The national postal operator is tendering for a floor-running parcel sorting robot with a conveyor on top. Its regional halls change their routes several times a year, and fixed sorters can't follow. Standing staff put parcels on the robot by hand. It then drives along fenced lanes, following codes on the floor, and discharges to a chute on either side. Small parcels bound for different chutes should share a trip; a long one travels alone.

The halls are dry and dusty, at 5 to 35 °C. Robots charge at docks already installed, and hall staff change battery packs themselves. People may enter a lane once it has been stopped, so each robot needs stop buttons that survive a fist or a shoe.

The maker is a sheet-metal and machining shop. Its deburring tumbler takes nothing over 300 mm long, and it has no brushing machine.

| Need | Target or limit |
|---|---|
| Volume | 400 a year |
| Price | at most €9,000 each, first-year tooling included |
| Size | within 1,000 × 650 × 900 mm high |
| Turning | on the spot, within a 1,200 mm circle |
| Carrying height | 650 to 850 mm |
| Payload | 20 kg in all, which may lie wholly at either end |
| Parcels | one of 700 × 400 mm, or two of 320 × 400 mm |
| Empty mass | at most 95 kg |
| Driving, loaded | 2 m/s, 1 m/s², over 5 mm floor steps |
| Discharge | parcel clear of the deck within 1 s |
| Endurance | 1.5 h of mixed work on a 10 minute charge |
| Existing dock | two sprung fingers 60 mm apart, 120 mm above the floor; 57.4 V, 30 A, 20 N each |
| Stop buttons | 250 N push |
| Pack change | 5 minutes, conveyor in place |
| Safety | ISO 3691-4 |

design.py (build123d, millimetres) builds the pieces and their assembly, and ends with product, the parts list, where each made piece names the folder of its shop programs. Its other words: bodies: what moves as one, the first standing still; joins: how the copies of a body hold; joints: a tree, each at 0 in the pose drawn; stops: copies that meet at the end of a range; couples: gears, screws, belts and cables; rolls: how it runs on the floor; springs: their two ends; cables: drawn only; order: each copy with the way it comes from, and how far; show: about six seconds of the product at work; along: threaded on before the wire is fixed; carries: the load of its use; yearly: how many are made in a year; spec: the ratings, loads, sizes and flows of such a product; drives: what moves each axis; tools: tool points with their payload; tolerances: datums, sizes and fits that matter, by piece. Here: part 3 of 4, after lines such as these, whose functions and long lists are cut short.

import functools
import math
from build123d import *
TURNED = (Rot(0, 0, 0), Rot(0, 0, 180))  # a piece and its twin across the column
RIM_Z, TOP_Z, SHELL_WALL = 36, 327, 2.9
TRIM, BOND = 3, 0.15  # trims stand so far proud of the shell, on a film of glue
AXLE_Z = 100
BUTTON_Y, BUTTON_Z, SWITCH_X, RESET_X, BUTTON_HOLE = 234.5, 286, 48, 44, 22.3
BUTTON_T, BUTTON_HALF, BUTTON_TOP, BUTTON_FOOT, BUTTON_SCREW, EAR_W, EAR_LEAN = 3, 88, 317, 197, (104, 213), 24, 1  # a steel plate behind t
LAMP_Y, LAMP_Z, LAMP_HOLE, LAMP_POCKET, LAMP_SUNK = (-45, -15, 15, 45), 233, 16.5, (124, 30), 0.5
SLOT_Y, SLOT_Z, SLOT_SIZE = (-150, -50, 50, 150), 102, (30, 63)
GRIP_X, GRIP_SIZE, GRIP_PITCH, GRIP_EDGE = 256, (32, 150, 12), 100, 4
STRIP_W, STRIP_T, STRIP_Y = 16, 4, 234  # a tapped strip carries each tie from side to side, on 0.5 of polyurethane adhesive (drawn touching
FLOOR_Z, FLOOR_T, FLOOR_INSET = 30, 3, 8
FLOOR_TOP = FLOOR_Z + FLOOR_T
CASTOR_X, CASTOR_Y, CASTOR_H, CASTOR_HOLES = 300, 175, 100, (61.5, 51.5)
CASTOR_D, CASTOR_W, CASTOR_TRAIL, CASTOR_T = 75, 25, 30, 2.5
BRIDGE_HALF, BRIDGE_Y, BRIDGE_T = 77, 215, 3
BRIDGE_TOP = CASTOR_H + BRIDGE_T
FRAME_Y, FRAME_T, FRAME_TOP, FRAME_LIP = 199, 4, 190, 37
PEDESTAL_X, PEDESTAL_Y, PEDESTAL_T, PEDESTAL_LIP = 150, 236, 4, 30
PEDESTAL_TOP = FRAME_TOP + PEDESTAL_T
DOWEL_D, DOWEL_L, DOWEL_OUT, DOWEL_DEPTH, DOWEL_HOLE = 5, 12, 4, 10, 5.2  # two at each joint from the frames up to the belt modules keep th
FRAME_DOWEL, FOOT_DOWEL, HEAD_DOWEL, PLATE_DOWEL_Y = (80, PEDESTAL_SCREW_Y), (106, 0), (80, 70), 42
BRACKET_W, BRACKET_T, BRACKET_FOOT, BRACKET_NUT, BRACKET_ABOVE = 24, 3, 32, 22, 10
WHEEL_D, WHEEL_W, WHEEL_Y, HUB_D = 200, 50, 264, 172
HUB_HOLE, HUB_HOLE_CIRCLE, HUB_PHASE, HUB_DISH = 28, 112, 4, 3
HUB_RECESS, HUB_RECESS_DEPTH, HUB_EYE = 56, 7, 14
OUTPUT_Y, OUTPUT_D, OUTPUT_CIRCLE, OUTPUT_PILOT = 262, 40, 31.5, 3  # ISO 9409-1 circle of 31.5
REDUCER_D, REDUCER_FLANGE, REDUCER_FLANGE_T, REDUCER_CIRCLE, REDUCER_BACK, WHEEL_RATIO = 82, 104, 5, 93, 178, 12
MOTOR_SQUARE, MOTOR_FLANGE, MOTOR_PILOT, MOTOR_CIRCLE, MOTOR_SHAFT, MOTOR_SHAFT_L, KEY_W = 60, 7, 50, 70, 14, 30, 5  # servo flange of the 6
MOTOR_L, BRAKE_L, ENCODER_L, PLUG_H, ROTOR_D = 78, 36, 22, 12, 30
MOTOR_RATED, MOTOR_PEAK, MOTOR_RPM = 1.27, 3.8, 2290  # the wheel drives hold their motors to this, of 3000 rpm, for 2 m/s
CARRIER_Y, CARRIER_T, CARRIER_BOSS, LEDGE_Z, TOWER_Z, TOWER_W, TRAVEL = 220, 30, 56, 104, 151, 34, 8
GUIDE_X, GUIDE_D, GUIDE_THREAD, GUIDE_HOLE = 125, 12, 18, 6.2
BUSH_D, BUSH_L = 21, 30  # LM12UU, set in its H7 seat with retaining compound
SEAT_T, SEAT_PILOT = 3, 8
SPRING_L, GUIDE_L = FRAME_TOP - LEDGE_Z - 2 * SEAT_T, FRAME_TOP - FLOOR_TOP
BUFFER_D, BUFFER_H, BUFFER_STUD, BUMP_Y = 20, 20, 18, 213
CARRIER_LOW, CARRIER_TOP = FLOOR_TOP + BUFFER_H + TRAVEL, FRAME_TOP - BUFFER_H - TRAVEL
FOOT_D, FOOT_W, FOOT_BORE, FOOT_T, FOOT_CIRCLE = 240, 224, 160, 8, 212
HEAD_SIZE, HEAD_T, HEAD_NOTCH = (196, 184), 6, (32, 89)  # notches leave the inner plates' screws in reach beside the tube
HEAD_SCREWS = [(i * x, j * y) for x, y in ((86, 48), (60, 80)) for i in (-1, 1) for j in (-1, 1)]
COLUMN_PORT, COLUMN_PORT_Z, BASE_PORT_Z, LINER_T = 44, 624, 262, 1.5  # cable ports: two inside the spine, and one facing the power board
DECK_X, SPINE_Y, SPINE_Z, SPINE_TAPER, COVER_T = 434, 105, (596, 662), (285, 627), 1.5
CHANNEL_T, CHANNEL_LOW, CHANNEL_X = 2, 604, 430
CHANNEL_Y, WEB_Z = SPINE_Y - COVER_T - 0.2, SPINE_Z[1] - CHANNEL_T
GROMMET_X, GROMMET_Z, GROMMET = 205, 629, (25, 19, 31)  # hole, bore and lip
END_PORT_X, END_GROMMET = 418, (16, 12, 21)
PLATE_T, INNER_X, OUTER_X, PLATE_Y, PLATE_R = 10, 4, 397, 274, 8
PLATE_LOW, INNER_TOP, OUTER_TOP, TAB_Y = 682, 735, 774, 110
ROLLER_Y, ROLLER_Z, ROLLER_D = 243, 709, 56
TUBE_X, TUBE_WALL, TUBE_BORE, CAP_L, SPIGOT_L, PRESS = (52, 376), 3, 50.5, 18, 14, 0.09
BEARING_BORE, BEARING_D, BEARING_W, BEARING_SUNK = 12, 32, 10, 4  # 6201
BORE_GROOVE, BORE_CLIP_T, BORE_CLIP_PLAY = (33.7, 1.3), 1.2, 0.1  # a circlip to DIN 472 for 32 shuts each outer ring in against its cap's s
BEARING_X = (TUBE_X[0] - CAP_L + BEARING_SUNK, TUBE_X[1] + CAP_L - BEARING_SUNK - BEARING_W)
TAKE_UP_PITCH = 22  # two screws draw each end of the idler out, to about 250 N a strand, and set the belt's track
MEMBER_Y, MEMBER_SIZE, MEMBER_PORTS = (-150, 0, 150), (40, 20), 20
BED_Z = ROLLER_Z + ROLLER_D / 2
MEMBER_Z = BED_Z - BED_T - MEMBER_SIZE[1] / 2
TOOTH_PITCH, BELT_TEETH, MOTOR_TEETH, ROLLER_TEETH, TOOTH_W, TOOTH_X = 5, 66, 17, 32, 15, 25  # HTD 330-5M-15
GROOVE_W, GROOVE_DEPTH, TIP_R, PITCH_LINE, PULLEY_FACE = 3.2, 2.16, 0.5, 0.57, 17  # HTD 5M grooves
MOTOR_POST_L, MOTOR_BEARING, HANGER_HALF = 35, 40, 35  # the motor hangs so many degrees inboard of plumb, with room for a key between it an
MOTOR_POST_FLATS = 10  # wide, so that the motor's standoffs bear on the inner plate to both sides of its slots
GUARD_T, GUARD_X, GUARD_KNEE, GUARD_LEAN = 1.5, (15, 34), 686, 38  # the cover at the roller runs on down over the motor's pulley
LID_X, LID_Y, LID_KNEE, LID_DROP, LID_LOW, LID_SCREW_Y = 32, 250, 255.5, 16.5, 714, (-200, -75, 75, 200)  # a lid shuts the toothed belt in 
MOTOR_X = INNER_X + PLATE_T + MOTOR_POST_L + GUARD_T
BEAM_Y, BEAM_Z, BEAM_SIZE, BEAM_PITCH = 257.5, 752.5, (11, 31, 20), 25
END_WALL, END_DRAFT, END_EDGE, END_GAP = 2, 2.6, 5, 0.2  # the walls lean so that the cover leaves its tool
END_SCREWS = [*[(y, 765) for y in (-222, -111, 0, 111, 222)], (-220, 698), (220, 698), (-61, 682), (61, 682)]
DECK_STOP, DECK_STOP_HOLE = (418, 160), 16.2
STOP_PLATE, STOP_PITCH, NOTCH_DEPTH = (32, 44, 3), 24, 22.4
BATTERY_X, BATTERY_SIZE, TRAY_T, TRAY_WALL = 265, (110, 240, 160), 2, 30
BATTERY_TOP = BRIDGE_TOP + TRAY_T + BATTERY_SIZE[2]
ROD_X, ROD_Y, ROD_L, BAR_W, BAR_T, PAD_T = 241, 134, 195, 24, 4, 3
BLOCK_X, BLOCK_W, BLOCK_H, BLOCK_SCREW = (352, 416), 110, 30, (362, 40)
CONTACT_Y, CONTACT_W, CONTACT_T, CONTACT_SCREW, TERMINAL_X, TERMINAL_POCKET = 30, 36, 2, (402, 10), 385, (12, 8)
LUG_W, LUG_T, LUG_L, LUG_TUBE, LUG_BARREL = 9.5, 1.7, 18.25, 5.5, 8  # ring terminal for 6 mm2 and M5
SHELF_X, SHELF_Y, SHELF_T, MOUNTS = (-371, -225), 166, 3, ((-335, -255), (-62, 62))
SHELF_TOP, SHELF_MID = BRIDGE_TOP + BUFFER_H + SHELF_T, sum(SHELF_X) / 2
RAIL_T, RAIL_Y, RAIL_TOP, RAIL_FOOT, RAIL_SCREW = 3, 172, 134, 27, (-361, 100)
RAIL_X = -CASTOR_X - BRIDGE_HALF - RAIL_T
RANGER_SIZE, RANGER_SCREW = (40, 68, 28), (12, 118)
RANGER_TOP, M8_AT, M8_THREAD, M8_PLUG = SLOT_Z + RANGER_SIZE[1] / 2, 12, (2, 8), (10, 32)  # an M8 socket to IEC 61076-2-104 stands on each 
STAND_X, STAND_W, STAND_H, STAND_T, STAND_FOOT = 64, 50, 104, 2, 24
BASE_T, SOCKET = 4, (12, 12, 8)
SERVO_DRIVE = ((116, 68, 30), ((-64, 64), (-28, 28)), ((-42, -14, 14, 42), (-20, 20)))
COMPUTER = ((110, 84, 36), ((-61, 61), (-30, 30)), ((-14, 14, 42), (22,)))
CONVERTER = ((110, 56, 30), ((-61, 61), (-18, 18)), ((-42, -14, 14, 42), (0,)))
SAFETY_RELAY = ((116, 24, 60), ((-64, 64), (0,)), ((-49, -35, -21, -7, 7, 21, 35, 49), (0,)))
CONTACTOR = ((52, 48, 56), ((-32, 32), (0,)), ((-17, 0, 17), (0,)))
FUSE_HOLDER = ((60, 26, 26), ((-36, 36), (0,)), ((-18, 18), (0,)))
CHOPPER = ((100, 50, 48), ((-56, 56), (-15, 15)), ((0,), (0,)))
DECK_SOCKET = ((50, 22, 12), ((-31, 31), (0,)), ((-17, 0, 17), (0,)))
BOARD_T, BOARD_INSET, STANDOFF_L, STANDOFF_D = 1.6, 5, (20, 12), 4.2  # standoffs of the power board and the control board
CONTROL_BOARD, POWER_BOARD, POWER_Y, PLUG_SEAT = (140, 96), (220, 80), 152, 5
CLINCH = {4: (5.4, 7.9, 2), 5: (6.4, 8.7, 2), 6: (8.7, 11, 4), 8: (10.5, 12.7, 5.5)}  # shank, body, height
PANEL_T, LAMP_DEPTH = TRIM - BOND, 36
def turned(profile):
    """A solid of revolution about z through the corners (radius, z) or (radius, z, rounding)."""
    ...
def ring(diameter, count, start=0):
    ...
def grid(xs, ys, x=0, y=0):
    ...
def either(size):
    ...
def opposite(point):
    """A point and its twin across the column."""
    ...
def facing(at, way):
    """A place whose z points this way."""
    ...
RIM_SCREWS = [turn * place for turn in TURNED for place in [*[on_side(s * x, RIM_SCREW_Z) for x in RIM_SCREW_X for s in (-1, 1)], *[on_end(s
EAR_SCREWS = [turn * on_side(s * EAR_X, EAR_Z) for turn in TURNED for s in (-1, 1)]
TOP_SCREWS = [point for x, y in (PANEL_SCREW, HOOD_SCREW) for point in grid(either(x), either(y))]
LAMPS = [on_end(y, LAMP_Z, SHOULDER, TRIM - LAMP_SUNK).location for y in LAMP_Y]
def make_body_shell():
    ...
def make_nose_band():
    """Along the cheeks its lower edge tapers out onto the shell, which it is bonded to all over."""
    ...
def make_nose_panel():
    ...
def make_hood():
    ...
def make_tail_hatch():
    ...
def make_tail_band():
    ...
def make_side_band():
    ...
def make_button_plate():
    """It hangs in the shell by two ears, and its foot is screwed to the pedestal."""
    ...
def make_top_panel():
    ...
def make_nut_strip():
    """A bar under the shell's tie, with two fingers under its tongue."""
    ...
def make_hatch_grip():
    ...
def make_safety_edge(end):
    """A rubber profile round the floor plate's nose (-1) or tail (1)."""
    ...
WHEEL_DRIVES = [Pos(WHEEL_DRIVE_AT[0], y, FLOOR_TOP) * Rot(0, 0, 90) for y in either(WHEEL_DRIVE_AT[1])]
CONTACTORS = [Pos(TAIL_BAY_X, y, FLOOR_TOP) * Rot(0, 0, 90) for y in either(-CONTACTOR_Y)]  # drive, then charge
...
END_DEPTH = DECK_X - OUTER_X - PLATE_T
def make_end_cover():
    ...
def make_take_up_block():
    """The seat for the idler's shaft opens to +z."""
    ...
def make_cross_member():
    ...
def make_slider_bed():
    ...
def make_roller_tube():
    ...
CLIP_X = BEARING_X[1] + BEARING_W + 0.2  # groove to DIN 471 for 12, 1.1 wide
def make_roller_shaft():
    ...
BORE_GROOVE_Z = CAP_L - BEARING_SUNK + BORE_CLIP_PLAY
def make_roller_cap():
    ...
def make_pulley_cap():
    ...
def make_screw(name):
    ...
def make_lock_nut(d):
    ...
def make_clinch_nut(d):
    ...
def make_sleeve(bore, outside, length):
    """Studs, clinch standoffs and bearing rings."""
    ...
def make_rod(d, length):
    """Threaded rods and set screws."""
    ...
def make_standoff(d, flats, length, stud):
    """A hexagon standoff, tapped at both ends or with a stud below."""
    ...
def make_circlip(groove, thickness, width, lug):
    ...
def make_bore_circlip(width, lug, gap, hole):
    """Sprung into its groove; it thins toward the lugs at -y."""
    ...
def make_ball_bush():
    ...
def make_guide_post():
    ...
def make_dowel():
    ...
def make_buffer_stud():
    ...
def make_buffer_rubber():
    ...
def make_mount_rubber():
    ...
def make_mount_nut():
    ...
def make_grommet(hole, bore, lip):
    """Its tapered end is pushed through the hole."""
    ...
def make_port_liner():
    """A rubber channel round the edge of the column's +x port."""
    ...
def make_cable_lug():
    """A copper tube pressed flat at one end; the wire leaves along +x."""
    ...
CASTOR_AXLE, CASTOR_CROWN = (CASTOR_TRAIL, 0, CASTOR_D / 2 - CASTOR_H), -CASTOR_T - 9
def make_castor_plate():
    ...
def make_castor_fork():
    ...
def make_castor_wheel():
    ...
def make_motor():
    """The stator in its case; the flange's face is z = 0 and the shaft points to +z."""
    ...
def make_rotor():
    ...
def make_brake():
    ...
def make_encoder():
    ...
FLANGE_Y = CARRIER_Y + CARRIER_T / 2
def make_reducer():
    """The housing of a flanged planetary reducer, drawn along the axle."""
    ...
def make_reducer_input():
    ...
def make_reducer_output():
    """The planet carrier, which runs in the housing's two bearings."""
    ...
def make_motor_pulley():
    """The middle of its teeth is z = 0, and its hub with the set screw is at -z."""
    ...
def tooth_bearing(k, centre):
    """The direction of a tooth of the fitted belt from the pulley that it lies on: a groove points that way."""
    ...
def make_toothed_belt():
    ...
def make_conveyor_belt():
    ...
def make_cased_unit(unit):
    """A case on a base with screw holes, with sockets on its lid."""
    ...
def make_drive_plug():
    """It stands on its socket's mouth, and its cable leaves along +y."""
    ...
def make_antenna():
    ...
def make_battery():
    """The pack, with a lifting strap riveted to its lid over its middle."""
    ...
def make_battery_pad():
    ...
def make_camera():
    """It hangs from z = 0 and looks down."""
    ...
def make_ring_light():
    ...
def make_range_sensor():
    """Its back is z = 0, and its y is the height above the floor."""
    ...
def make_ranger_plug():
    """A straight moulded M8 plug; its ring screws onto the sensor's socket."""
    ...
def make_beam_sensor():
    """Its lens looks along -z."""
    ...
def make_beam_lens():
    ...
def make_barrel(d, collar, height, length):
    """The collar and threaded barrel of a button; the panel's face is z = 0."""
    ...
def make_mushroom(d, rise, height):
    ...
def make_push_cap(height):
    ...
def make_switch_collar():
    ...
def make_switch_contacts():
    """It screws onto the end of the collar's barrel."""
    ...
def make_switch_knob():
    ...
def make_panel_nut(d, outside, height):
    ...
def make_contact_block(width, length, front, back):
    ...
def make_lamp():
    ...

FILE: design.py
def make_hole_plug():
    return turned([(0, 1.5), (13.2, 1.5, 1), (13.2, 0), (11, 0), (11, -BUTTON_T - 0.1), (11.5, -BUTTON_T - 0.1), (10.5, -9), (9.7, -9), (9.7, 0), (0, 0)])


# ================================================================ where everything stands

FLIP = Rot(180, 0, 0)
SIDES = {"left": -1, "right": 1}
MODULES = dict(zip(("rear", "front"), TURNED))
AXLES = [Plane((0, 0, AXLE_Z), x_dir=(0, 0, 1), z_dir=(0, side, 0)).location for side in SIDES.values()]  # z runs outward, x up
WHEELS = [axle * Pos(0, 0, WHEEL_Y) * Rot(0, 0, 90 + HUB_PHASE) for axle in AXLES]
WHEEL_MOTORS = [axle * Pos(0, 0, REDUCER_BACK) for axle in AXLES]
SPRING_FEET = [Pos(x, y, LEDGE_Z) for x, y in LEDGES]
BUFFERS = [*[Pos(x, y, CARRIER_LOW) * FLIP for x, y in LEDGES], *[Pos(0, y, FRAME_TOP) * FLIP for y in either(BUMP_Y)]]
DOWELS = {"Frame": [Pos(x, y, FRAME_TOP - FRAME_T) for x, y in opposite(FRAME_DOWEL)], "Foot": [Pos(x, y, PEDESTAL_TOP - DOWEL_OUT) for x, y in opposite(FOOT_DOWEL)],
          "Head": [Pos(x, y, WEB_Z - HEAD_T) for x, y in opposite(HEAD_DOWEL)], "Plate": [turn * Pos(x, y, SPINE_Z[1] - DOWEL_OUT) for turn in TURNED for x, y in PLATE_DOWELS]}
CASTOR_TOPS = [Pos(x, y, CASTOR_H) for x, y in CASTORS]
MOUNT_FEET = [Pos(x, y, BRIDGE_TOP) for x, y in grid(*MOUNTS)]
CHARGE_TERMINALS = [Pos(x, y, BRIDGE_TOP + BLOCK_H + CONTACT_T) * TURNED[1] for x, y in TERMINALS]
RAIL = Plane((RAIL_X, 0, 0), x_dir=(0, -1, 0), z_dir=(-1, 0, 0)).location
RANGER_PLUGS = [Pos(RAIL_X - M8_AT, -y, RANGER_TOP + M8_THREAD[0]) for y in SLOT_Y]
POSTS = [*[Pos(x, y, FRAME_TOP + STANDOFF_L[0]) for x, y in POWER_POSTS], *[Pos(x, y, SHELF_TOP - SHELF_T + STANDOFF_L[1]) for x, y in CONTROL_POSTS]]
DRIVE_PLUGS = [BELT_DRIVE * Pos(x, y, SERVO_DRIVE[0][2] + SOCKET[2]) * TURNED[y < 0] for x, y in grid(*SERVO_DRIVE[2])]
ANTENNAS = [SHELF_UNITS[0][1] * Pos(x, -26, COMPUTER[0][2]) for x in either(42)]
RECESSES = {(name, x): Plane((side * -x, side * BUTTON_Y, BUTTON_Z), x_dir=(1, 0, 0), z_dir=(0, side, 0)).location for name, side in SIDES.items() for x in (-SWITCH_X, 0, RESET_X)}
MAIN_SWITCH, RESET, RELEASE = RECESSES["left", -SWITCH_X], RECESSES["left", RESET_X], RECESSES["right", RESET_X]
BASE_STOPS = [RECESSES[name, 0] for name in SIDES]
ACROSS = [turn * Plane.YZ.location for turn in TURNED]  # for each module: x across the robot, y up, z out to its end
END_FACES = [across * Pos(0, 0, OUTER_X + PLATE_T) for across in ACROSS]
DECK_STOPS = [turn * Pos(*DECK_STOP, OUTER_TOP) for turn in TURNED]
ROLLERS = [across * Pos(y, ROLLER_Z) for across in ACROSS for y in either(ROLLER_Y)]  # drive roller, then idler
CAPS = [p for drive, idler in (ROLLERS[:2], ROLLERS[2:]) for p in (drive * Pos(0, 0, TUBE_X[1]), idler * Pos(0, 0, TUBE_X[0]) * FLIP, idler * Pos(0, 0, TUBE_X[1]))]
BEARINGS = [roller * Pos(0, 0, x) for roller in ROLLERS for x in BEARING_X]
BORE_CLIPS = [roller * Pos(0, 0, x) * out * Pos(0, 0, BORE_GROOVE_Z + (BORE_GROOVE[1] - BORE_CLIP_T) / 2) for roller in ROLLERS for x, out in zip(TUBE_X, (FLIP, Pos()))]
BELT_MOTORS = [across * Pos(*MOTOR_AT, MOTOR_X) * Rot(0, 180, 0) * Rot(0, 0, 180) for across in ACROSS]
TOWARD_ROLLER = Rot(0, 0, 90 + MOTOR_BEARING)
BEAMS = [across * Pos(y, BEAM_Z, OUTER_X) for across in ACROSS for y in either(BEAM_Y)]


def plate_ends(across, x, y, heights):
    """Screws into the end of a side plate."""
    return [across * facing((y, z, x + PLATE_T / 2), (y, 0, 0)) for z in heights]


# Screws without a lock nut are set with medium thread lock; those that bear on plastic have a nylon patch instead, as the liquid crazes it.
SCREWS = {  # size, and the place of each
    "Castor screw": ("ISO7380 M8x12", [top * Pos(x, y, -CASTOR_T) * FLIP for top in CASTOR_TOPS for x, y in CASTOR_BOLTS]),
    "Guide screw": ("ISO7380 M6x16", [Pos(x, y, z) * turn for z, turn in ((FLOOR_Z, FLIP), (PEDESTAL_TOP, Pos())) for x, y in GUIDES]),
    "Bracket screw": ("ISO7380 M5x10", [bracket * BRACKET_SOLE * Pos(0, 0, -FLOOR_T) * FLIP for bracket in BRACKETS]),
    "Button plate screw": ("ISO4762 M5x12", [Pos(x, y, PEDESTAL_TOP + BUTTON_T) for x, y in BUTTON_SCREWS]),
    "Fuse screw": ("ISO4762 M4x12", FUSE_SCREWS),
    "Reducer screw": ("ISO4762 M5x16", [axle * Pos(x, y, FLANGE_Y + REDUCER_FLANGE_T) for axle in AXLES for x, y in ring(REDUCER_CIRCLE, 6)]),
    "Motor screw": ("ISO4762 M5x16", [motor * Pos(x, y, -MOTOR_FLANGE) * FLIP for motor in WHEEL_MOTORS + BELT_MOTORS for x, y in ring(MOTOR_CIRCLE, 4, 45)]),
    "Wheel screw": ("ISO4762 M5x25", [wheel * Pos(x, y, HUB_FACE - HUB_RECESS_DEPTH) for wheel in WHEELS for x, y in ring(OUTPUT_CIRCLE, 8)]),
    "Pedestal screw": ("ISO4762 M6x12", [Pos(x, y, PEDESTAL_TOP) for x, y in PEDESTAL_SCREWS]),
    "Foot screw": ("ISO4762 M8x12", [Pos(x, y, FRAME_TOP) * FLIP for x, y in ring(FOOT_CIRCLE, 8, 22.5)]),
    "Head screw": ("ISO4762 M6x12", [Pos(x, y, WEB_Z - HEAD_T) * FLIP for x, y in HEAD_SCREWS]),
    "Floor screw": ("ISO4762 M4x10", FLOOR_SCREWS),
    "Stand screw": ("ISO4762 M4x8", [Pos(x, y, FLOOR_TOP + STAND_T) for x, y in STAND_HOLES]),
    "Camera screw": ("ISO4762 M3x8", [Pos(x, y, FLOOR_TOP + STAND_H + STAND_T) for x, y in CAMERA_SCREWS]),
    "Board screw": ("ISO4762 M3x8", [post * Pos(0, 0, BOARD_T) for post in POSTS]),
    "Unit screw": ("ISO4762 M4x10", SHELF_SCREWS),
    "Mount screw": ("ISO7380 M6x8", [Pos(x, y, SHELF_TOP) for x, y in grid(*MOUNTS)]),
    "Rail screw": ("ISO4762 M4x10", [Pos(x, y, BRIDGE_TOP + RAIL_T) for x, y in RAIL_SCREWS]),
    "Ranger screw": ("ISO4762 M3x8", [RAIL * Pos(y, z, -RAIL_T) * FLIP for y, z in RANGER_SCREWS]),
    "Block screw": ("ISO4762 M5x40", [Pos(x, y, BRIDGE_TOP + BLOCK_H) for x, y in BLOCK_SCREWS]),
    "Contact screw": ("ISO4762 M5x16", [Pos(x, y, BRIDGE_TOP + BLOCK_H + CONTACT_T) for x, y in CONTACT_SCREWS]),
    "Terminal screw": ("ISO4762 M5x8", [terminal * Pos(0, 0, LUG_T) for terminal in CHARGE_TERMINALS]),
    "Shell screw": ("ISO7380 M5x12", RIM_SCREWS + EAR_SCREWS),

    "Top screw": ("ISO7380 M4x12", [Pos(x, y, TOP_Z + TRIM) for x, y in TOP_SCREWS]),
    "Grip screw": ("ISO7380 M3x10", [Pos(GRIP_X, y, TOP_Z + BOND - 0.05) * FLIP for y in either(GRIP_PITCH / 2)]),
    "Plate screw": ("ISO4762 M5x12", [turn * Pos(x, y, WEB_Z) * FLIP for turn in TURNED for x, y in PLATE_FEET]),
    "Drive screw": ("ISO4762 M4x8", [turn * p for turn in TURNED for p in SPINE_SCREWS]),
    "Lid screw": ("ISO7380 M4x10", [across * Pos(y, MEMBER_Z, INNER_X - GUARD_T) * FLIP for across in ACROSS for y in LID_SCREW_Y]),
    "Member screw": ("ISO7380 M5x20", [across * Pos(y, z, x) * out for across in ACROSS for x, out in ((INNER_X, FLIP), (OUTER_X + PLATE_T, Pos())) for y, z in MEMBER_SCREWS]),
    "Shaft screw": ("ISO7380 M5x12", [roller * Pos(0, 0, OUTER_X + PLATE_T) for roller in ROLLERS]),
    "Take-up screw": ("ISO7380 M4x35", [p for across in ACROSS for x in (INNER_X, OUTER_X) for p in plate_ends(across, x, PLATE_Y, [ROLLER_Z + z for z in either(TAKE_UP_PITCH / 2)])]),
    "Beam screw": ("ISO7380 M3x20", [p for across in ACROSS for y in either(PLATE_Y) for p in plate_ends(across, OUTER_X, y, [BEAM_Z + z for z in either(BEAM_PITCH / 2)])]),
    "Lug screw": ("ISO7380 M5x20", [across * Pos(y, z, INNER_X) * FLIP for across in ACROSS for y, z in MOTOR_POSTS]),
    "Stop plate screw": ("ISO7380 M4x10", [turn * Pos(x, y, OUTER_TOP) for turn in TURNED for x, y in STOP_SCREWS]),
    "End screw": ("ISO7380 M3x8", [face * Pos(y, z, END_DEPTH) for face in END_FACES for y, z in END_SCREWS]),
    "Cover screw": ("ISO7380 M4x8", [turn * place for turn in TURNED for place in COVER_SCREWS]),
}


def screws(name):
    size, places = SCREWS[name]
    return [place * make_screw(size) for place in places]


def copies(piece, places):
    return [place * piece for place in places]


def clinched(d, screw, depth):
    """A clinch nut so far under the head of each of these screws."""
    return copies(make_clinch_nut(d), [place * Pos(0, 0, -depth) * FLIP for place in SCREWS[screw][1]])


if __name__ == "__main__":
    assembly = Compound(children=[
        # chassis
        Pos(0, 0, FLOOR_Z) * make_floor_plate(),  # Floor plate-1
        *copies(make_castor_bridge(), TURNED),  # Castor bridge
        *copies(make_side_frame(), TURNED),  # Side frame
        *copies(make_shell_bracket(), BRACKETS),  # Shell bracket
        *screws("Bracket screw"),  # Bracket screw
        *clinched(5, "Bracket screw", FLOOR_T + BRACKET_T),  # Bracket nut
        *copies(make_dowel(), DOWELS["Frame"]),  # Frame dowel
        Pos(BATTERY_X, 0, BRIDGE_TOP) * make_battery_tray(),  # Battery tray-1
        *clinched(6, "Pedestal screw", PEDESTAL_T + FRAME_T),  # Frame nut
        *copies(make_clinch_nut(4), [Pos(x, y, FLOOR_Z) * FLIP for x, y in FLOOR_NUTS]),  # Floor nut
        *clinched(4, "Rail screw", RAIL_T + BRIDGE_T),  # Rail nut
        *copies(make_clinch_nut(5), [place * Pos(0, 0, -SHELL_WALL - t) * FLIP for places, t in ((RIM_SCREWS, BRACKET_T), (EAR_SCREWS, BUTTON_T)) for place in places]),  # Shell nut
        make_safety_edge(-1),  # Nose safety edge-1
        make_safety_edge(1),  # Tail safety edge-1
        *copies(make_castor_plate(), CASTOR_TOPS),  # Castor plate
        *copies(make_castor_fork(), CASTOR_TOPS),  # Castor fork
        *copies(make_castor_wheel(), [top * Pos(CASTOR_AXLE) * Rot(90, 0, 0) for top in CASTOR_TOPS]),  # Castor wheel
        *screws("Castor screw"),  # Castor screw
        *clinched(8, "Castor screw", CASTOR_T + BRIDGE_T),  # Castor nut
        # suspension and wheel drives
        *copies(make_guide_post(), [Pos(x, y, FLOOR_TOP) for x, y in GUIDES]),  # Guide post
        *screws("Guide screw"),  # Guide screw
        *copies(make_drive_carrier(), [Pos(0, y, AXLE_Z) * Plane.XZ.location for y in either(CARRIER_Y)]),  # Drive carrier
        *copies(make_ball_bush(), [Pos(x, y, z) for x, y in GUIDES for z in (CARRIER_LOW, TOWER_Z - BUSH_L)]),  # Ball bush
        *copies(make_spring_seat(), [*SPRING_FEET, *[foot * Pos(0, 0, SPRING_L + 2 * SEAT_T) * FLIP for foot in SPRING_FEET]]),  # Spring seat
        *copies(make_spring(), [foot * Pos(0, 0, SEAT_T) for foot in SPRING_FEET]),  # Spring
        *copies(make_buffer_stud(), BUFFERS),  # Buffer stud
        *copies(make_buffer_rubber(), BUFFERS),  # Buffer
        *copies(make_lock_nut(6), [*[place * Pos(0, 0, -PEDESTAL_T) * FLIP for place in BUFFERS[4:]], *[place * Pos(0, 0, -BRIDGE_T) * FLIP for place in MOUNT_FEET]]),  # Stud nut
        *copies(make_reducer(), AXLES),  # Reducer
        *copies(make_reducer_input(), AXLES),  # Reducer input
        *copies(make_reducer_output(), [wheel * Pos(0, 0, -WHEEL_Y) for wheel in WHEELS]),  # Reducer output
        *screws("Reducer screw"),  # Reducer screw
        *copies(make_motor(), WHEEL_MOTORS),  # Wheel motor
        *copies(make_rotor(), WHEEL_MOTORS),  # Wheel rotor
        *copies(make_brake(), [motor * Pos(0, 0, -MOTOR_L) for motor in WHEEL_MOTORS]),  # Wheel brake
        *copies(make_encoder(), [motor * Pos(0, 0, -MOTOR_L - BRAKE_L) for motor in WHEEL_MOTORS]),  # Wheel encoder
        *screws("Motor screw"),  # Motor screw
        *copies(make_wheel_hub(), WHEELS),  # Wheel hub
        *copies(make_tyre(), WHEELS),  # Tyre
        *screws("Wheel screw"),  # Wheel screw
        # pedestal and column
        make_pedestal(),  # Pedestal-1
        *screws("Pedestal screw"),  # Pedestal screw
        make_column_tube(),  # Column tube-1
        Pos(0, 0, PEDESTAL_TOP) * make_column_foot(),  # Column foot-1
        Pos(0, 0, WEB_Z - HEAD_T) * make_column_head(),  # Column head-1
        *copies(make_port_liner(), [*TURNED, Pos(0, 0, BASE_PORT_Z - COLUMN_PORT_Z) * Rot(0, 0, 90)]),  # Port liner
        *screws("Foot screw"),  # Foot screw
        *screws("Head screw"),  # Head screw
        *copies(make_dowel(), DOWELS["Foot"]),  # Foot dowel
        *copies(make_dowel(), DOWELS["Head"]),  # Head dowel
        # electrics in the base
        *copies(make_cased_unit(SERVO_DRIVE), [*WHEEL_DRIVES, *[turn * BELT_DRIVE for turn in TURNED]]),  # Servo drive
        *copies(make_cased_unit(CONTACTOR), CONTACTORS),  # Contactor
        FUSES[0] * make_cased_unit(FUSE_HOLDER),  # Main fuse-1
        FUSES[1] * make_cased_unit(FUSE_HOLDER),  # Charge fuse-1
        *screws("Fuse screw"),  # Fuse screw
        *clinched(4, "Fuse screw", BASE_T + PEDESTAL_T),  # Fuse nut
        CHOPPER_PLACE * make_cased_unit(CHOPPER),  # Braking chopper-1
        Pos(0, 0, FLOOR_TOP) * make_ring_light(),  # Ring light-1
        *screws("Floor screw"),  # Floor screw
        Pos(0, 0, FLOOR_TOP) * make_camera_stand(),  # Camera stand-1
        *screws("Stand screw"),  # Stand screw
        Pos(0, 0, FLOOR_TOP + STAND_H) * make_camera(),  # Floor camera-1
        *screws("Camera screw"),  # Camera screw
        *copies(make_sleeve(3, STANDOFF_D, STANDOFF_L[0]), [Pos(x, y, FRAME_TOP) for x, y in POWER_POSTS]),  # Power standoff
        *copies(make_sleeve(3, STANDOFF_D, STANDOFF_L[1]), [Pos(x, y, SHELF_TOP - SHELF_T) for x, y in CONTROL_POSTS]),  # Board standoff
        Pos(0, POWER_Y, POSTS[0].position.Z) * make_power_board(),  # Power board-1
        Pos(SHELF_MID, 0, POSTS[-1].position.Z) * make_control_board(),  # Control board-1
        *screws("Board screw"),  # Board screw
        *copies(make_buffer_stud(), MOUNT_FEET),  # Mount stud
        *copies(make_mount_rubber(), MOUNT_FEET),  # Mount rubber
        *copies(make_mount_nut(), MOUNT_FEET),  # Mount nut
        Pos(0, 0, SHELF_TOP - SHELF_T) * make_electronics_plate(),  # Electronics plate-1
        *screws("Mount screw"),  # Mount screw
        *clinched(4, "Unit screw", BASE_T + SHELF_T),  # Unit nut
        SHELF_UNITS[0][1] * make_cased_unit(COMPUTER),  # Navigation computer-1
        *copies(make_antenna(), ANTENNAS),  # Antenna
        SHELF_UNITS[1][1] * make_cased_unit(CONVERTER),  # Converter-1
        SHELF_UNITS[2][1] * make_cased_unit(SAFETY_RELAY),  # Safety relay-1
        *screws("Unit screw"),  # Unit screw
        make_sensor_rail(),  # Sensor rail-1
        *screws("Rail screw"),  # Rail screw
        *copies(make_range_sensor(), [RAIL * Pos(y, 0) for y in SLOT_Y]),  # Range sensor
        *copies(make_ranger_plug(), RANGER_PLUGS),  # Ranger plug
        *screws("Ranger screw"),  # Ranger screw
        Pos(BATTERY_X, 0, BRIDGE_TOP + TRAY_T) * make_battery(),  # Battery-1
        Pos(ROD_X, 0, BATTERY_TOP) * make_battery_pad(),  # Battery pad-1
        Pos(ROD_X, 0, BATTERY_TOP + PAD_T) * make_battery_bar(),  # Battery bar-1
        *copies(make_rod(6, ROD_L), [Pos(ROD_X, y, CASTOR_H - 9 + ROD_L) for y in either(ROD_Y)]),  # Battery rod
        *copies(make_clinch_nut(6), [Pos(ROD_X, y, CASTOR_H) * FLIP for y in either(ROD_Y)]),  # Anchor nut
        *copies(make_lock_nut(6), [Pos(ROD_X, y, z) for z in (BRIDGE_TOP, BATTERY_TOP + PAD_T + BAR_T) for y in either(ROD_Y)]),  # Rod nut
        Pos(0, 0, BRIDGE_TOP) * make_charging_block(),  # Charging block-1
        *screws("Block screw"),  # Block screw
        *copies(make_lock_nut(5), [Pos(x, y, CASTOR_H) * FLIP for x, y in BLOCK_SCREWS]),  # Block nut
        *copies(make_charging_contact(), [Pos(0, y, BRIDGE_TOP + BLOCK_H) for y in either(CONTACT_Y)]),  # Charging contact
        *screws("Contact screw"),  # Contact screw
        *clinched(5, "Terminal screw", LUG_T + CONTACT_T),  # Terminal nut
        *copies(make_cable_lug(), CHARGE_TERMINALS),  # Cable lug
        *screws("Terminal screw"),  # Terminal screw
        # skin
        make_body_shell(),  # Body shell-1
        *screws("Shell screw"),  # Shell screw
        make_nose_band(),  # Nose band-1
        make_tail_band(),  # Tail band-1
        *copies(make_side_band(), TURNED),  # Side band
        make_nose_panel(),  # Nose panel-1
        make_hood(),  # Hood-1
        make_tail_hatch(),  # Tail hatch-1
        Pos(GRIP_X, 0, TOP_Z + TRIM) * make_hatch_grip(),  # Hatch grip-1
        *screws("Grip screw"),  # Grip screw
        *copies(make_top_panel(), [turn * Pos(0, 0, TOP_Z) for turn in TURNED]),  # Top panel
        *copies(make_nut_strip(), [turn * Pos(0, 0, TOP_Z - SHELL_WALL - STRIP_T) for turn in TURNED]),  # Nut strip
        *screws("Top screw"),  # Top screw
        *copies(make_lamp(), LAMPS),  # Status lamp
        *copies(make_panel_nut(16, 20, 4), [lamp * Pos(0, 0, LAMP_SUNK - PANEL_T - 4.04) for lamp in LAMPS]),  # Lamp nut
        *copies(make_button_plate(), TURNED),  # Button plate
        *screws("Button plate screw"),  # Button plate screw
        *clinched(5, "Button plate screw", BUTTON_T + PEDESTAL_T),  # Button plate nut
        *copies(make_barrel(22, 29.5, 11, 13), BASE_STOPS),  # Stop button collar
        *copies(make_mushroom(22, 39, 19), BASE_STOPS),  # Stop button head
        *copies(make_panel_nut(22, 29, 6), [place * Pos(0, 0, -BUTTON_T - 6) for place in BASE_STOPS]),  # Stop button nut
        *copies(make_contact_block(29.5, 38, 13, 47), BASE_STOPS),  # Stop button contacts
        RESET * make_barrel(22, 29.5, 11, 13),  # Reset collar-1
        RESET * make_push_cap(19),  # Reset button-1
        RESET * Pos(0, 0, -BUTTON_T - 6) * make_panel_nut(22, 29, 6),  # Reset nut-1
        RESET * make_contact_block(30, 40, 13, 52),  # Reset contacts-1
        RELEASE * make_barrel(22, 29.5, 11, 13),  # Release collar-1
        RELEASE * make_push_cap(11),  # Release button-1
        RELEASE * Pos(0, 0, -BUTTON_T - 6) * make_panel_nut(22, 29, 6),  # Release nut-1
        RELEASE * make_contact_block(30, 40, 13, 52),  # Release contacts-1
        MAIN_SWITCH * make_switch_collar(),  # Main switch collar-1
        MAIN_SWITCH * make_switch_knob(),  # Main switch knob-1
        MAIN_SWITCH * Pos(0, 0, -BUTTON_T - 6) * make_panel_nut(22, 29, 6),  # Main switch nut-1
        MAIN_SWITCH * make_switch_contacts(),  # Main switch contacts-1
        RECESSES["right", -SWITCH_X] * make_hole_plug(),  # Hole plug-1
        # spine
        make_spine_channel(),  # Spine channel-1
        *clinched(6, "Head screw", HEAD_T + CHANNEL_T),  # Head nut
        *clinched(4, "Drive screw", BASE_T + CHANNEL_T),  # Drive nut
        *clinched(4, "Cover screw", SPINE_Y - CHANNEL_Y + CHANNEL_T),  # Cover nut
        *screws("Drive screw"),  # Drive screw
        *copies(make_drive_plug(), [turn * place for turn in TURNED for place in DRIVE_PLUGS]),  # Drive plug
        *copies(make_cased_unit(DECK_SOCKET), [turn * JUNCTION for turn in TURNED]),  # Deck socket
        *copies(make_spine_cover(), TURNED),  # Spine cover
        *screws("Cover screw"),  # Cover screw
        *copies(make_grommet(*GROMMET), [turn * GROMMET_SEAT for turn in TURNED]),  # Motor grommet
        *copies(make_grommet(*END_GROMMET), [turn * Pos(END_PORT_X, 0, SPINE_Z[1]) for turn in TURNED]),  # End grommet
        # belt modules
        *copies(make_inner_plate(), [across * Pos(0, 0, INNER_X) for across in ACROSS]),  # Inner plate
        *copies(make_outer_plate(), [across * Pos(0, 0, OUTER_X) for across in ACROSS]),  # Outer plate
        *screws("Plate screw"),  # Plate screw
        *copies(make_dowel(), DOWELS["Plate"]),  # Plate dowel
        *copies(make_cross_member(), [across * Pos(y, MEMBER_Z, INNER_X + PLATE_T) for across in ACROSS for y in MEMBER_Y]),  # Cross member
        *screws("Member screw"),  # Member screw
        *copies(make_slider_bed(), [turn * Pos(0, 0, BED_Z) for turn in TURNED]),  # Slider bed
        *copies(make_sleeve(0, 4, 30), [turn * Pos(x, y, BED_Z) * FLIP for turn in TURNED for x, y in BED_STUDS]),  # Bed stud
        *copies(make_lock_nut(4), [turn * Pos(x, y, MEMBER_Z - MEMBER_SIZE[1] / 2) * FLIP for turn in TURNED for x, y in BED_STUDS]),  # Bed nut
        *copies(make_roller_shaft(), ROLLERS),  # Roller shaft
        *copies(make_roller_tube(), [roller * Pos(0, 0, TUBE_X[0]) for roller in ROLLERS]),  # Roller tube
        *copies(make_roller_cap(), CAPS),  # Roller cap
        *copies(make_pulley_cap(), [roller * Pos(0, 0, TUBE_X[0]) * Rot(0, 0, tooth_bearing(BELT_TEETH // 2, CENTRES)) * FLIP for roller in ROLLERS[::2]]),  # Pulley cap
        *copies(make_sleeve(BEARING_BORE, 18.4, BEARING_W), BEARINGS),  # Bearing inner ring
        *copies(make_sleeve(19, BEARING_D, BEARING_W), BEARINGS),  # Bearing outer ring
        *copies(make_circlip(11.5, 1, 1.8, 3.3), [roller * Pos(0, 0, CLIP_X + 0.05) for roller in ROLLERS]),  # Roller circlip
        *copies(make_bore_circlip(3.2, 5.4, 6.6, 2.5), BORE_CLIPS),  # Bore circlip
        *screws("Shaft screw"),  # Shaft screw
        *copies(make_take_up_block(), [idler * Pos(0, 0, x + PLATE_T / 2) * turn for idler in ROLLERS[1::2] for x, turn in ((INNER_X, Pos()), (OUTER_X, FLIP))]),  # Take-up block
        *screws("Take-up screw"),  # Take-up screw
        *copies(make_conveyor_belt(), [turn * Pos(0, 0, ROLLER_Z) for turn in TURNED]),  # Conveyor belt
        *copies(make_standoff(5, MOTOR_POST_FLATS, MOTOR_POST_L, 0), [across * Pos(y, z, INNER_X + PLATE_T) for across in ACROSS for y, z in MOTOR_POSTS]),  # Motor standoff
        *screws("Lug screw"),  # Lug screw
        *copies(make_belt_guard(), ACROSS),  # Belt guard
        *copies(make_belt_lid(), TURNED),  # Belt lid
        *screws("Lid screw"),  # Lid screw
        *copies(make_motor(), BELT_MOTORS),  # Belt motor
        *copies(make_rotor(), BELT_MOTORS),  # Belt rotor
        *copies(make_encoder(), [motor * Pos(0, 0, -MOTOR_L) for motor in BELT_MOTORS]),  # Belt encoder
        *copies(make_motor_pulley(), [motor * Pos(0, 0, MOTOR_X - TOOTH_X) for motor in BELT_MOTORS]),  # Motor pulley
        *copies(make_rod(4, 5), [motor * facing((0, MOTOR_SHAFT / 2 + 5, MOTOR_X - TOOTH_X - PULLEY_FACE / 2 - 5.5), (0, 1, 0)) for motor in BELT_MOTORS]),  # Pulley set screw
        *copies(make_toothed_belt(), [across * Pos(*MOTOR_AT, TOOTH_X) * TOWARD_ROLLER for across in ACROSS]),  # Toothed belt
        # end housings
        *copies(make_beam_sensor(), BEAMS),  # Beam sensor
        *copies(make_beam_lens(), BEAMS),  # Beam lens
        *screws("Beam screw"),  # Beam screw
        *copies(make_standoff(3, 5.5, END_DEPTH - END_WALL, 6), [face * Pos(y, z) for face in END_FACES for y, z in END_SCREWS]),  # End standoff
        *copies(make_end_cover(), END_FACES),  # End cover
        *screws("End screw"),  # End screw
        *copies(make_stop_plate(), [turn * Pos(0, 0, OUTER_TOP - STOP_PLATE[2]) for turn in TURNED]),  # Stop plate
        *screws("Stop plate screw"),  # Stop plate screw
        *copies(make_barrel(16, 21, 8, 9.5), DECK_STOPS),  # Deck stop collar
        *copies(make_mushroom(16, 27, 15), DECK_STOPS),  # Deck stop head
        *copies(make_panel_nut(16, 20, 4), [place * Pos(0, 0, -STOP_PLATE[2] - 4) for place in DECK_STOPS]),  # Deck stop nut
        *copies(make_contact_block(17.8, 17.8, 9.5, 28), DECK_STOPS),  # Deck stop contacts
    ])


# ================================================================ the product

BLUE, GREEN, BLACK, DARK = "#0b57b0 paint", "#3fa529 paint", "#141416 paint", "black plastic"
STEEL, SHEET_ALLOY, ALLOY = "mild steel S235", "aluminium 5052-H32", "aluminium 6061-T6"
MADE = {"Body shell": ("ABS", BLUE), "Hood": ("ABS", BLUE), "Tail hatch": ("ABS", BLUE), "Top panel": ("ABS", BLUE), "Hatch grip": ("ABS", BLUE),
        "Nose band": ("ABS", GREEN), "Tail band": ("ABS", GREEN), "Side band": ("ABS", GREEN), "Nose panel": ("PC", "white plastic"), "Nut strip": (STEEL, "zinc steel"),
        "Floor plate": (STEEL, BLACK), "Castor bridge": (STEEL, BLACK), "Side frame": (STEEL, BLACK), "Shell bracket": (STEEL, BLACK), "Battery tray": (STEEL, BLACK),
        "Pedestal": (STEEL, BLACK), "Column tube": (STEEL, BLACK), "Column foot": (STEEL, BLACK), "Column head": (STEEL, BLACK),
        "Button plate": (STEEL, GREEN), "Drive carrier": (ALLOY, "black anodised aluminium"), "Spring": ("spring steel", "zinc steel"), "Spring seat": ("acetal (POM)", DARK),
        "Wheel hub": ("aluminium A356", "#7d8a90 paint"), "Tyre": ("rubber", "#7a4a28 rubber"),  # the tyre's rubber is a polyurethane
        "Camera stand": (SHEET_ALLOY, "aluminium"), "Electronics plate": (SHEET_ALLOY, "aluminium"), "Sensor rail": (SHEET_ALLOY, "black anodised aluminium"), "Battery bar": (STEEL, "zinc steel"),
        "Charging block": ("acetal (POM)", DARK), "Charging contact": ("copper", "nickel"), "Control board": ("FR4", "green"), "Power board": ("FR4", "green"),
        "Spine channel": (STEEL, BLACK), "Spine cover": (SHEET_ALLOY, BLACK), "Inner plate": (ALLOY, BLACK), "Outer plate": (ALLOY, BLACK), "End cover": ("ABS", "#141416 plastic"),
        "Belt guard": (SHEET_ALLOY, BLACK), "Belt lid": (SHEET_ALLOY, BLACK), "Stop plate": (STEEL, BLACK),
        "Cross member": ("aluminium 6063-T6", "aluminium"), "Slider bed": ("stainless steel 304", "stainless steel"), "Take-up block": (ALLOY, "black anodised aluminium"),
        "Roller tube": (ALLOY, "aluminium"), "Roller shaft": ("steel C45", "blackened steel"), "Roller cap": (ALLOY, "black anodised aluminium"), "Pulley cap": (ALLOY, "black anodised aluminium")}

WHEEL_SERVO = "servo motor, 60 frame, 48 V 400 W, 1.27 N m at 3000 rpm, keyed shaft, with 24 V spring brake 1.5 N m and 17 bit encoder"
BELT_SERVO = "servo motor, 60 frame, 48 V 400 W, 1.27 N m at 3000 rpm, keyed shaft, with 17 bit encoder"
REDUCER = "planetary wheel reducer 12:1, 45 N m, flange output on two sealed bearings, lip seal"
CASTOR = "plate castor, swivelling, red polyurethane wheel 75 x 25, 100 high, 75 kg"
STOP, DECK_BUTTON = [f"emergency stop button {d} mm with yellow collar, turn to release, 2 NC" for d in (22, 16)]
RESET_BUTTON, ISOLATOR = "industrial push button 22 mm, momentary, raised, 1 NO, lit 24 V", "rotary battery isolator switch 22 mm, 80 V 100 A, with 1 NO auxiliary contact"
RELEASE_BUTTON = "industrial push button 22 mm, latching, flush, 2 NC + 1 NO"
DRIVER = "servo drive 48 V, 10 A, 30 A peak, for a bus of 20 to 80 V, CAN, brake output with release input, quick stop, safe torque off, with keyed plugs"
BUMP_STOP, MOUNT = "rubber buffer 20 x 20 M6, one stud 18 mm", "rubber buffer mount 20 x 20 M6, stud 18 mm and tapped hole"
NAVIGATOR, LAMP = "navigation computer 24 V 12 W with Wi-Fi and two antennas", "signal lamp 16 mm, LED, 24 V 0.5 W, white, screw terminals"
# Each sensor looks in along one edge of its own belt, and is blind to what lies beyond that belt.
BEAM, EDGE = "diffuse photoelectric sensor with background suppression, set to 370 mm, 24 V 0.5 W", "safety edge, self-adhesive rubber profile with two closed contacts"


def bought(name, material, finish, grams, *threads, **more):
    return {"bought": name, "material": material, "finish": finish, "grams": grams, **({"threads": list(threads)} if threads else {}), **more}


def thread(d, start, end, male=False, pitch=None):
    """A thread along z from start to end, or between two points."""
    ends = [list(p) if isinstance(p, tuple) else [0, 0, p] for p in (start, end)]
    return {"male": male, "d": d, "pitch": pitch or {3: 0.5, 4: 0.7, 5: 0.8, 6: 1, 8: 1.25, 16: 1, 22: 1.5}[d], "from": ends[0], "to": ends[1]}


def tapped(d, points, start, end):
    return [thread(d, (x, y, start), (x, y, end)) for x, y in points]


BRIGHT = ("Shell screw", "Wheel screw", "Cover screw", "Take-up screw", "Beam screw", "Castor screw", "Contact screw", "Terminal screw")
SET_SCREW_Z = -PULLEY_FACE / 2 - 5.5
BOUGHT = {
    **{name: {"bought": size, "finish": "zinc steel" if name in BRIGHT else "blackened steel"} for name, (size, _) in SCREWS.items()},
    **{f"{name} nut": {"bought": f"CLINCH M{d}"} for name, d in {"Frame": 6, "Head": 6, "Anchor": 6, "Shell": 5, "Bracket": 5, "Button plate": 5, "Terminal": 5, "Floor": 4, "Fuse": 4, "Rail": 4, "Unit": 4, "Drive": 4, "Cover": 4}.items()},
    **{f"{name} nut": {"bought": f"ISO10511 M{d}"} for name, d in {"Rod": 6, "Stud": 6, "Block": 5, "Bed": 4}.items()},
    **{f"{name} dowel": {"bought": f"ISO2338 {DOWEL_D}x{DOWEL_L}"} for name in DOWELS},
    "Castor nut": bought("self-clinching nut M8 for a 10.5 mm hole, steel", "zinc steel", "zinc steel", 3.6, thread(8, CLINCH[8][2], -0.9)),
    **{name: {"bought": size} for name, size in {"Bed stud": "STUD M4x30", "Battery rod": f"ROD M6x{ROD_L}", "Power standoff": f"STANDOFF M3x{STANDOFF_L[0]}", "Board standoff": f"STANDOFF M3x{STANDOFF_L[1]}",
                                                 "Pulley set screw": "ISO4026 M4x5", "Bearing inner ring": "BEARING 6201", "Bearing outer ring": "BEARING 6201"}.items()},
    "Nose safety edge": bought(EDGE, "rubber", "black rubber", 190), "Tail safety edge": bought(EDGE, "rubber", "black rubber", 180),

    "Castor plate": bought(CASTOR, "zinc steel", "zinc steel", 153), "Castor fork": bought(CASTOR, "zinc steel", "zinc steel", 194), "Castor wheel": bought(CASTOR, "rubber", "#b0281e plastic", 87),
    "Roller circlip": bought("shaft circlip DIN 471 12 x 1, groove 11.5 x 1.1", "spring steel", "blackened steel", 0.5),
    "Bore circlip": bought("bore circlip DIN 472 32 x 1.2, groove 33.7 x 1.3", "spring steel", "blackened steel", 2.3),
    "Ball bush": bought("linear ball bush 12 x 21 x 30, standard, 410 N", "bearing steel", "ground steel", 32),
    "Guide post": bought(f"hardened and ground shaft 12 h6 x {GUIDE_L}, tapped M6 at both ends", "hardened shaft steel", "ground steel", 132, thread(6, 0, GUIDE_THREAD), thread(6, GUIDE_L, GUIDE_L - GUIDE_THREAD)),
    "Buffer stud": bought(BUMP_STOP, "zinc steel", "zinc steel", 8.6, thread(6, 0, -BUFFER_STUD, True)), "Buffer": bought(BUMP_STOP, "rubber", "black rubber", 6.5),
    "Mount stud": bought(MOUNT, "zinc steel", "zinc steel", 8.6, thread(6, 0, -BUFFER_STUD, True)), "Mount rubber": bought(MOUNT, "rubber", "black rubber", 5.6),
    "Mount nut": bought(MOUNT, "zinc steel", "zinc steel", 5.8, thread(6, BUFFER_H, BUFFER_H - 6)),
    "Reducer": bought(REDUCER, "steel", "blackened steel", 1000, *tapped(5, ring(MOTOR_CIRCLE, 4, 45), REDUCER_BACK, REDUCER_BACK + 12)),
    "Reducer input": bought(REDUCER, "steel", "steel", 100), "Reducer output": bought(REDUCER, "steel", "steel", 450, *tapped(5, ring(OUTPUT_CIRCLE, 8), OUTPUT_Y, OUTPUT_Y - 11)),
    "Wheel motor": bought(WHEEL_SERVO, "aluminium", BLACK, 850), "Wheel rotor": bought(WHEEL_SERVO, "steel", "steel", 330),
    "Wheel brake": bought(WHEEL_SERVO, "steel", BLACK, 420), "Wheel encoder": bought(WHEEL_SERVO, "PA6", DARK, 70),
    "Belt motor": bought(BELT_SERVO, "aluminium", BLACK, 850), "Belt rotor": bought(BELT_SERVO, "steel", "steel", 330), "Belt encoder": bought(BELT_SERVO, "PA6", DARK, 70),
    "Motor pulley": bought("timing pulley HTD 5M, 17 teeth, 15 mm belt, bore 14, keyway, steel", "steel", "blackened steel", 72, thread(4, (0, MOTOR_SHAFT / 2, SET_SCREW_Z), (0, 12, SET_SCREW_Z))),
    "Toothed belt": bought("timing belt round-tooth 5 mm, 15 wide, endless, 330 long, 66 teeth", "rubber", "black rubber", 17, flexible=True),
    "Conveyor belt": bought("conveyor belt 357 x 2, endless, PVC on polyester, with guide bead", "rubber", "#14452c rubber", 1000, flexible=True),
    "Motor standoff": bought(f"hexagon standoff M5 x 35, {MOTOR_POST_FLATS} across flats, steel", "steel", "zinc steel", 21, thread(5, 0, 12), thread(5, 35, 23)),
    "End standoff": bought("hexagon standoff M3 x 25 with 6 mm stud, brass", "brass", "brass", 5.6, thread(3, 0, -6, True), thread(3, 25, 17.8)),
    "Motor grommet": bought("rubber grommet for a 25 mm hole, 25 x 19, 2 mm panel", "rubber", "black rubber", 3, flexible=True),
    "End grommet": bought("rubber grommet for a 16 mm hole, 16 x 12, 2 mm panel", "rubber", "black rubber", 1.4, flexible=True),
    "Port liner": bought("rubber edge strip for a 2 mm wall, cut to 135", "rubber", "black rubber", 3.5, flexible=True),
    "Cable lug": bought("bare ring terminal 6 mm2, M5", "copper, tinned", "tin", 2.2),
    "Hole plug": bought("hole plug 22 mm, flat head 26.5, panel 0.8 to 3.2", "pa66", DARK, 1.6),
    "Servo drive": bought(DRIVER, "aluminium", "black anodised aluminium", 320), "Drive plug": bought(DRIVER, "PA6", DARK, 5),
    "Deck socket": bought("junction block with three keyed sockets, 8 poles, 24 V", "PA6", "yellow plastic", 25),
    "Braking chopper": bought("braking chopper, on at 62 V and off at 61 V, with resistor 4.7 ohm, 100 W, 820 W peak, and thermal cut-out, in a finned case", "aluminium", "aluminium", 300),
    "Contactor": bought("sealed DC contactor 80 V 100 A, mirror contact, 24 V coil with suppressor", "PA6", DARK, 190), "Main fuse": bought("bolt-down fuse 80 V 70 A in a covered holder", "PA6", DARK, 50),
    "Charge fuse": bought("bolt-down fuse 80 V 40 A in a covered holder", "PA6", DARK, 50),
    "Converter": bought("DC converter 48 V to 24 V, 120 W, input 36 to 75 V", "aluminium", "aluminium", 280), "Safety relay": bought("safety relay 24 V, two channels, manual reset, feedback loop, instant and 1.5 s delayed contacts", "PA6", "yellow plastic", 180),
    "Navigation computer": bought(NAVIGATOR, "aluminium", "dark grey paint", 420), "Antenna": bought(NAVIGATOR, "ABS", DARK, 9),
    "Floor camera": bought("code reading camera 24 V 3 W with lens", "aluminium", "black anodised aluminium", 130, *tapped(3, CAMERA_SCREWS, 0, -8)),
    "Ring light": bought("LED ring light 24 V 4 W", "aluminium", "black anodised aluminium", 90),
    "Range sensor": bought("time-of-flight obstacle sensor 24 V 1 W", "ABS", DARK, 70, *tapped(3, grid(either(RANGER_SCREW[0]), RANGER_SCREW[1:]), 0, 8),
                           thread(8, (0, RANGER_TOP, M8_AT), (0, RANGER_TOP + M8_THREAD[1], M8_AT), True, 1)),
    "Ranger plug": bought("moulded cable plug M8 A, 4 sockets, straight, 30 V, 3 A", "PA6", DARK, 6, thread(8, 0, M8_THREAD[1] - M8_THREAD[0] + 1, pitch=1)),
    "Beam sensor": bought(BEAM, "ABS", DARK, 12, *[thread(3, (-BEAM_SIZE[0] / 2, y, PLATE_T / 2), (BEAM_SIZE[0] / 2, y, PLATE_T / 2)) for y in either(BEAM_PITCH / 2)]), "Beam lens": bought(BEAM, "PC", "red plastic", 0.2),
    "Battery": bought("lithium battery pack 50.4 V 12 Ah, 14 NMC cells in series, 42 V empty, charge limit 58.8 V and 30 A, 80 A for 10 s, with protection board, thermistors, CAN and lifting strap", "ABS", "dark grey plastic", 4800),
    "Battery pad": bought("self-adhesive rubber strip 24 x 3", "rubber", "black rubber", 18),
    "Status lamp": bought(LAMP, "PC", "white plastic", 8.5, thread(16, 0, -23, True)), "Lamp nut": bought(LAMP, "PA6", DARK, 1, thread(16, 0, 4)),
    **{f"{unit} collar": bought(name, "PA6", finish, grams, thread(d, -0.5, -length, True)) for unit, name, finish, grams, d, length in (
        ("Stop button", STOP, "yellow plastic", 14, 22, 13), ("Deck stop", DECK_BUTTON, "yellow plastic", 5, 16, 9.5), ("Reset", RESET_BUTTON, DARK, 12, 22, 13),
        ("Release", RELEASE_BUTTON, DARK, 12, 22, 13), ("Main switch", ISOLATOR, DARK, 20, 22, 13))},
    **{f"{unit} nut": bought(name, "PA6", "grey plastic", 3, thread(d, 0, height)) for unit, name, d, height in (
        ("Stop button", STOP, 22, 6), ("Deck stop", DECK_BUTTON, 16, 4), ("Reset", RESET_BUTTON, 22, 6), ("Release", RELEASE_BUTTON, 22, 6), ("Main switch", ISOLATOR, 22, 6))},
    **{f"{unit} contacts": bought(name, "PA6", "grey plastic", grams) for unit, name, grams in (("Stop button", STOP, 28), ("Deck stop", DECK_BUTTON, 5), ("Reset", RESET_BUTTON, 30), ("Release", RELEASE_BUTTON, 42))},
    "Main switch contacts": bought(ISOLATOR, "PA6", "grey plastic", 90, thread(22, -9.5, -13)),
    "Stop button head": bought(STOP, "PA6", "red plastic", 9), "Deck stop head": bought(DECK_BUTTON, "PA6", "red plastic", 6),
    "Reset button": bought(RESET_BUTTON, "PC", "red plastic", 2.5), "Release button": bought(RELEASE_BUTTON, "PA6", DARK, 2.5), "Main switch knob": bought(ISOLATOR, "PA6", DARK, 20),
}


def named(piece, *numbers):
    return [f"{piece}-{k}" for k in numbers]


def share(piece, each, *sets):
    """The copies of a piece that belong to these sides, modules or rollers, counted from 1."""
    return named(piece, *[each * (k - 1) + n for k in sets for n in range(1, each + 1)])


def every(screw):
    return share(screw, len(SCREWS[screw][1]), 1)


def spot(place, z=0):
    return list((place * Pos(0, 0, z)).position)


def hinge(name, on, at, axis, **more):
    return {"name": name, "type": "hinge", "on": on, "moves": name, "at": list(at), "axis": list(axis), **more}


def put(pieces, way=None, travel=40):
    return {"put": [pieces] if isinstance(pieces, str) else pieces, **({"from": list(way), "travel": travel} if way else {})}


def group(name, steps, way, travel):
    """Built on the bench, then brought in."""
    return [{"group": name, "steps": steps}, put(f"@{name}", way, travel)]


def driven_in(screw, numbers=None, travel=None):
    """One step for each direction that these screws point in."""
    size, places = SCREWS[screw]
    ways = {}
    for copy in numbers or every(screw):
        ways.setdefault(tuple(round(v, 5) + 0 for v in Plane(places[int(copy.split("-")[-1]) - 1]).z_dir), []).append(copy)
    return [put(pieces, way, travel or int(size.split("x")[1]) + 2) for way, pieces in ways.items()]


def behind(nut, places, first=1):
    """Clinch nuts, pressed in from the side away from their screws."""
    return [put(f"{nut}-{k}", -Plane(place).z_dir, 5) for k, place in enumerate(places, first)]


def panel_unit(unit, k, place, moving):
    out = Plane(place).z_dir
    return [put([f"{unit} collar-{k}", f"{unit} {moving}-{k}"], out, 20), put(f"{unit} nut-{k}", -out, 14), put(f"{unit} contacts-{k}", -out, 10)]


TOP, UNDER, AHEAD, BEHIND = (0, 0, 1), (0, 0, -1), (-1, 0, 0), (1, 0, 0)
SPINE_NUTS = share("Head nut", 8, 1) + share("Drive nut", len(SPINE_SCREWS), 1, 2)
COVER_NUTS, PEDESTAL_NUTS = share("Cover nut", 20, 1), share("Button plate nut", 4, 1) + share("Fuse nut", 4, 1) + share("Power standoff", 6, 1)
bodies, joints, joins, couples, drives, stops, springs = {"frame": ["Floor plate-1"]}, [], [], [], [], [], []

# The chassis and the column are MIG welded, then coated with their threads masked. The studs in the stainless beds are the hardened kind.
joins += [[piece, "Floor plate-1", "weld"] for piece in [*share("Castor bridge", 2, 1), *share("Side frame", 2, 1)]]
joins += [[f"Side frame-{i}", f"Castor bridge-{j}", "weld"] for i in (1, 2) for j in (1, 2)]
joins += [["Battery tray-1", "Castor bridge-1", "weld"], ["Column foot-1", "Column tube-1", "weld"], ["Column head-1", "Column tube-1", "weld"]]
joins += [[f"Frame nut-{k}", f"Side frame-{1 if y > 0 else 2}", "press"] for k, (x, y) in enumerate(PEDESTAL_SCREWS, 1)]
joins += [[nut, "Spine channel-1", "press"] for nut in SPINE_NUTS + COVER_NUTS]
joins += [[nut, "Pedestal-1", "press"] for nut in PEDESTAL_NUTS]
joins += [[f"{name} dowel-{k}", host, "press"] for k in (1, 2) for name, host in (("Frame", f"Side frame-{k}"), ("Foot", "Column foot-1"), ("Head", "Column head-1"))]
joins += [[piece, "Electronics plate-1", "press"] for piece in share("Unit nut", len(SHELF_SCREWS), 1) + share("Board standoff", 6, 1)]
joins += [[piece, "Floor plate-1", "press"] for piece in share("Floor nut", len(FLOOR_NUTS), 1)]
joins += [[nut, "Castor bridge-1", "press"] for nut in share("Castor nut", 8, 2) + share("Anchor nut", 2, 1)]
joins += [[nut, "Castor bridge-2", "press"] for nut in share("Castor nut", 8, 1) + share("Rail nut", 2, 1)]
joins += [[f"{name} nut-{k}", f"Shell bracket-{k}", "press"] for name in ("Shell", "Bracket") for k in range(1, len(BRACKETS) + 1)]
joins += [[f"Shell nut-{len(BRACKETS) + k}", f"Button plate-{(k + 1) // 2}", "press"] for k in range(1, len(EAR_SCREWS) + 1)]
joins += [[f"Terminal nut-{k}", f"Charging contact-{k}", "press"] for k in (1, 2)]
joins += [[liner, "Column tube-1", "snap"] for liner in share("Port liner", 3, 1)]
joins += [[piece, "Body shell-1", "glue"] for piece in ["Nose band-1", "Tail band-1", "Nose panel-1", *share("Side band", 2, 1), *share("Nut strip", 2, 1)]]
joins += [["Nose safety edge-1", "Floor plate-1", "glue"], ["Tail safety edge-1", "Floor plate-1", "glue"], ["Battery pad-1", "Battery bar-1", "glue"]]
joins += [["Hole plug-1", "Button plate-1", "snap"]]

for k, (x, y) in enumerate(CASTORS, 1):
    bodies[f"castor {k} swivel"], bodies[f"castor {k} wheel"] = [f"Castor fork-{k}"], [f"Castor wheel-{k}"]
    joints += [hinge(f"castor {k} swivel", "frame", (x, y, CASTOR_H), TOP), hinge(f"castor {k} wheel", f"castor {k} swivel", (x + CASTOR_TRAIL, y, CASTOR_D / 2), (0, 1, 0))]

wheel_steps = []
for k, (name, side) in enumerate(SIDES.items(), 1):
    carrier, wheel, rotor, out, inward = f"{name} carrier", f"{name} wheel", f"{name} wheel rotor", (0, side, 0), (0, -side, 0)
    motor, bushes, pair = [f"Wheel {part}-{k}" for part in ("motor", "brake", "encoder")], share("Ball bush", 4, k), (2 * k - 1, 2 * k)
    bodies[carrier] = [f"Drive carrier-{k}", *bushes, *named("Spring seat", *pair), *named("Buffer stud", *pair), *named("Buffer", *pair), f"Reducer-{k}", *share("Reducer screw", 6, k), *motor, *share("Motor screw", 4, k)]
    bodies[wheel] = [f"Wheel hub-{k}", f"Tyre-{k}", f"Reducer output-{k}", *share("Wheel screw", 8, k)]
    bodies[rotor] = [f"Wheel rotor-{k}", f"Reducer input-{k}"]
    joints += [hinge(carrier, "frame", (0, side * CARRIER_Y, AXLE_Z), TOP, type="slide", range=list(either(TRAVEL))),
               hinge(wheel, carrier, spot(WHEELS[k - 1]), (0, 1, 0)), hinge(rotor, carrier, spot(WHEEL_MOTORS[k - 1]), (0, 1, 0))]
    joins += [*[[bush, f"Drive carrier-{k}", "glue"] for bush in bushes], [f"Tyre-{k}", f"Wheel hub-{k}", "overmould"]]
    couples += [{"follows": rotor, "drive": wheel, "ratio": WHEEL_RATIO, "between": [f"Reducer input-{k}", f"Reducer output-{k}"], "unit": True}]
    drives += [{"joint": wheel, "by": [f"Wheel motor-{k}", f"Wheel rotor-{k}"], "rated": 14, "peak": 41, "speed": 6 * MOTOR_RPM / WHEEL_RATIO, "brake": True}]
    stops += [{"joint": carrier, "at": TRAVEL, "between": [f"Drive carrier-{k}", f"Buffer-{k + 4}"]}, {"joint": carrier, "at": -TRAVEL, "between": [f"Buffer-{2 * k}", "Floor plate-1"]}]
    springs += [{"copy": f"Spring-{n}", "from": [carrier, spot(SPRING_FEET[n - 1], SEAT_T)], "to": ["frame", spot(SPRING_FEET[n - 1], SEAT_T + SPRING_L)]} for n in pair]
    # The posts are tightened with the carrier on them, which sets them parallel.
    wheel_steps += [*group(carrier, [put(f"Drive carrier-{k}"), put(bushes[::2], UNDER, 32), put(bushes[1::2], TOP, 32), put(named("Guide post", *pair), TOP, 130),
                                     *[put([f"Buffer stud-{n}", f"Buffer-{n}"], UNDER, 20) for n in pair], put([f"Reducer-{k}", f"Reducer input-{k}", f"Reducer output-{k}"], out, 60),
                                     *driven_in("Reducer screw", share("Reducer screw", 6, k)), put([*motor, f"Wheel rotor-{k}"], inward, 35), *driven_in("Motor screw", share("Motor screw", 4, k))], out, 240),
                    *driven_in("Guide screw", named("Guide screw", *pair)),
                    *group(wheel, [put(f"Wheel hub-{k}"), {"put": [f"Tyre-{k}"], "in_place": "poured"}], out, 40),  # the tread is pressed and cured on
                    *driven_in("Wheel screw", share("Wheel screw", 8, k)), put(named("Spring seat", *pair), TOP, 10), put(named("Spring", *pair), TOP, 20), put(share("Spring seat", 2, k + 2), TOP, 15)]

channel_steps, deck_steps, end_steps = [put("Spine channel-1"), put(SPINE_NUTS, TOP, 5), *behind("Cover nut", SCREWS["Cover screw"][1])], [], []
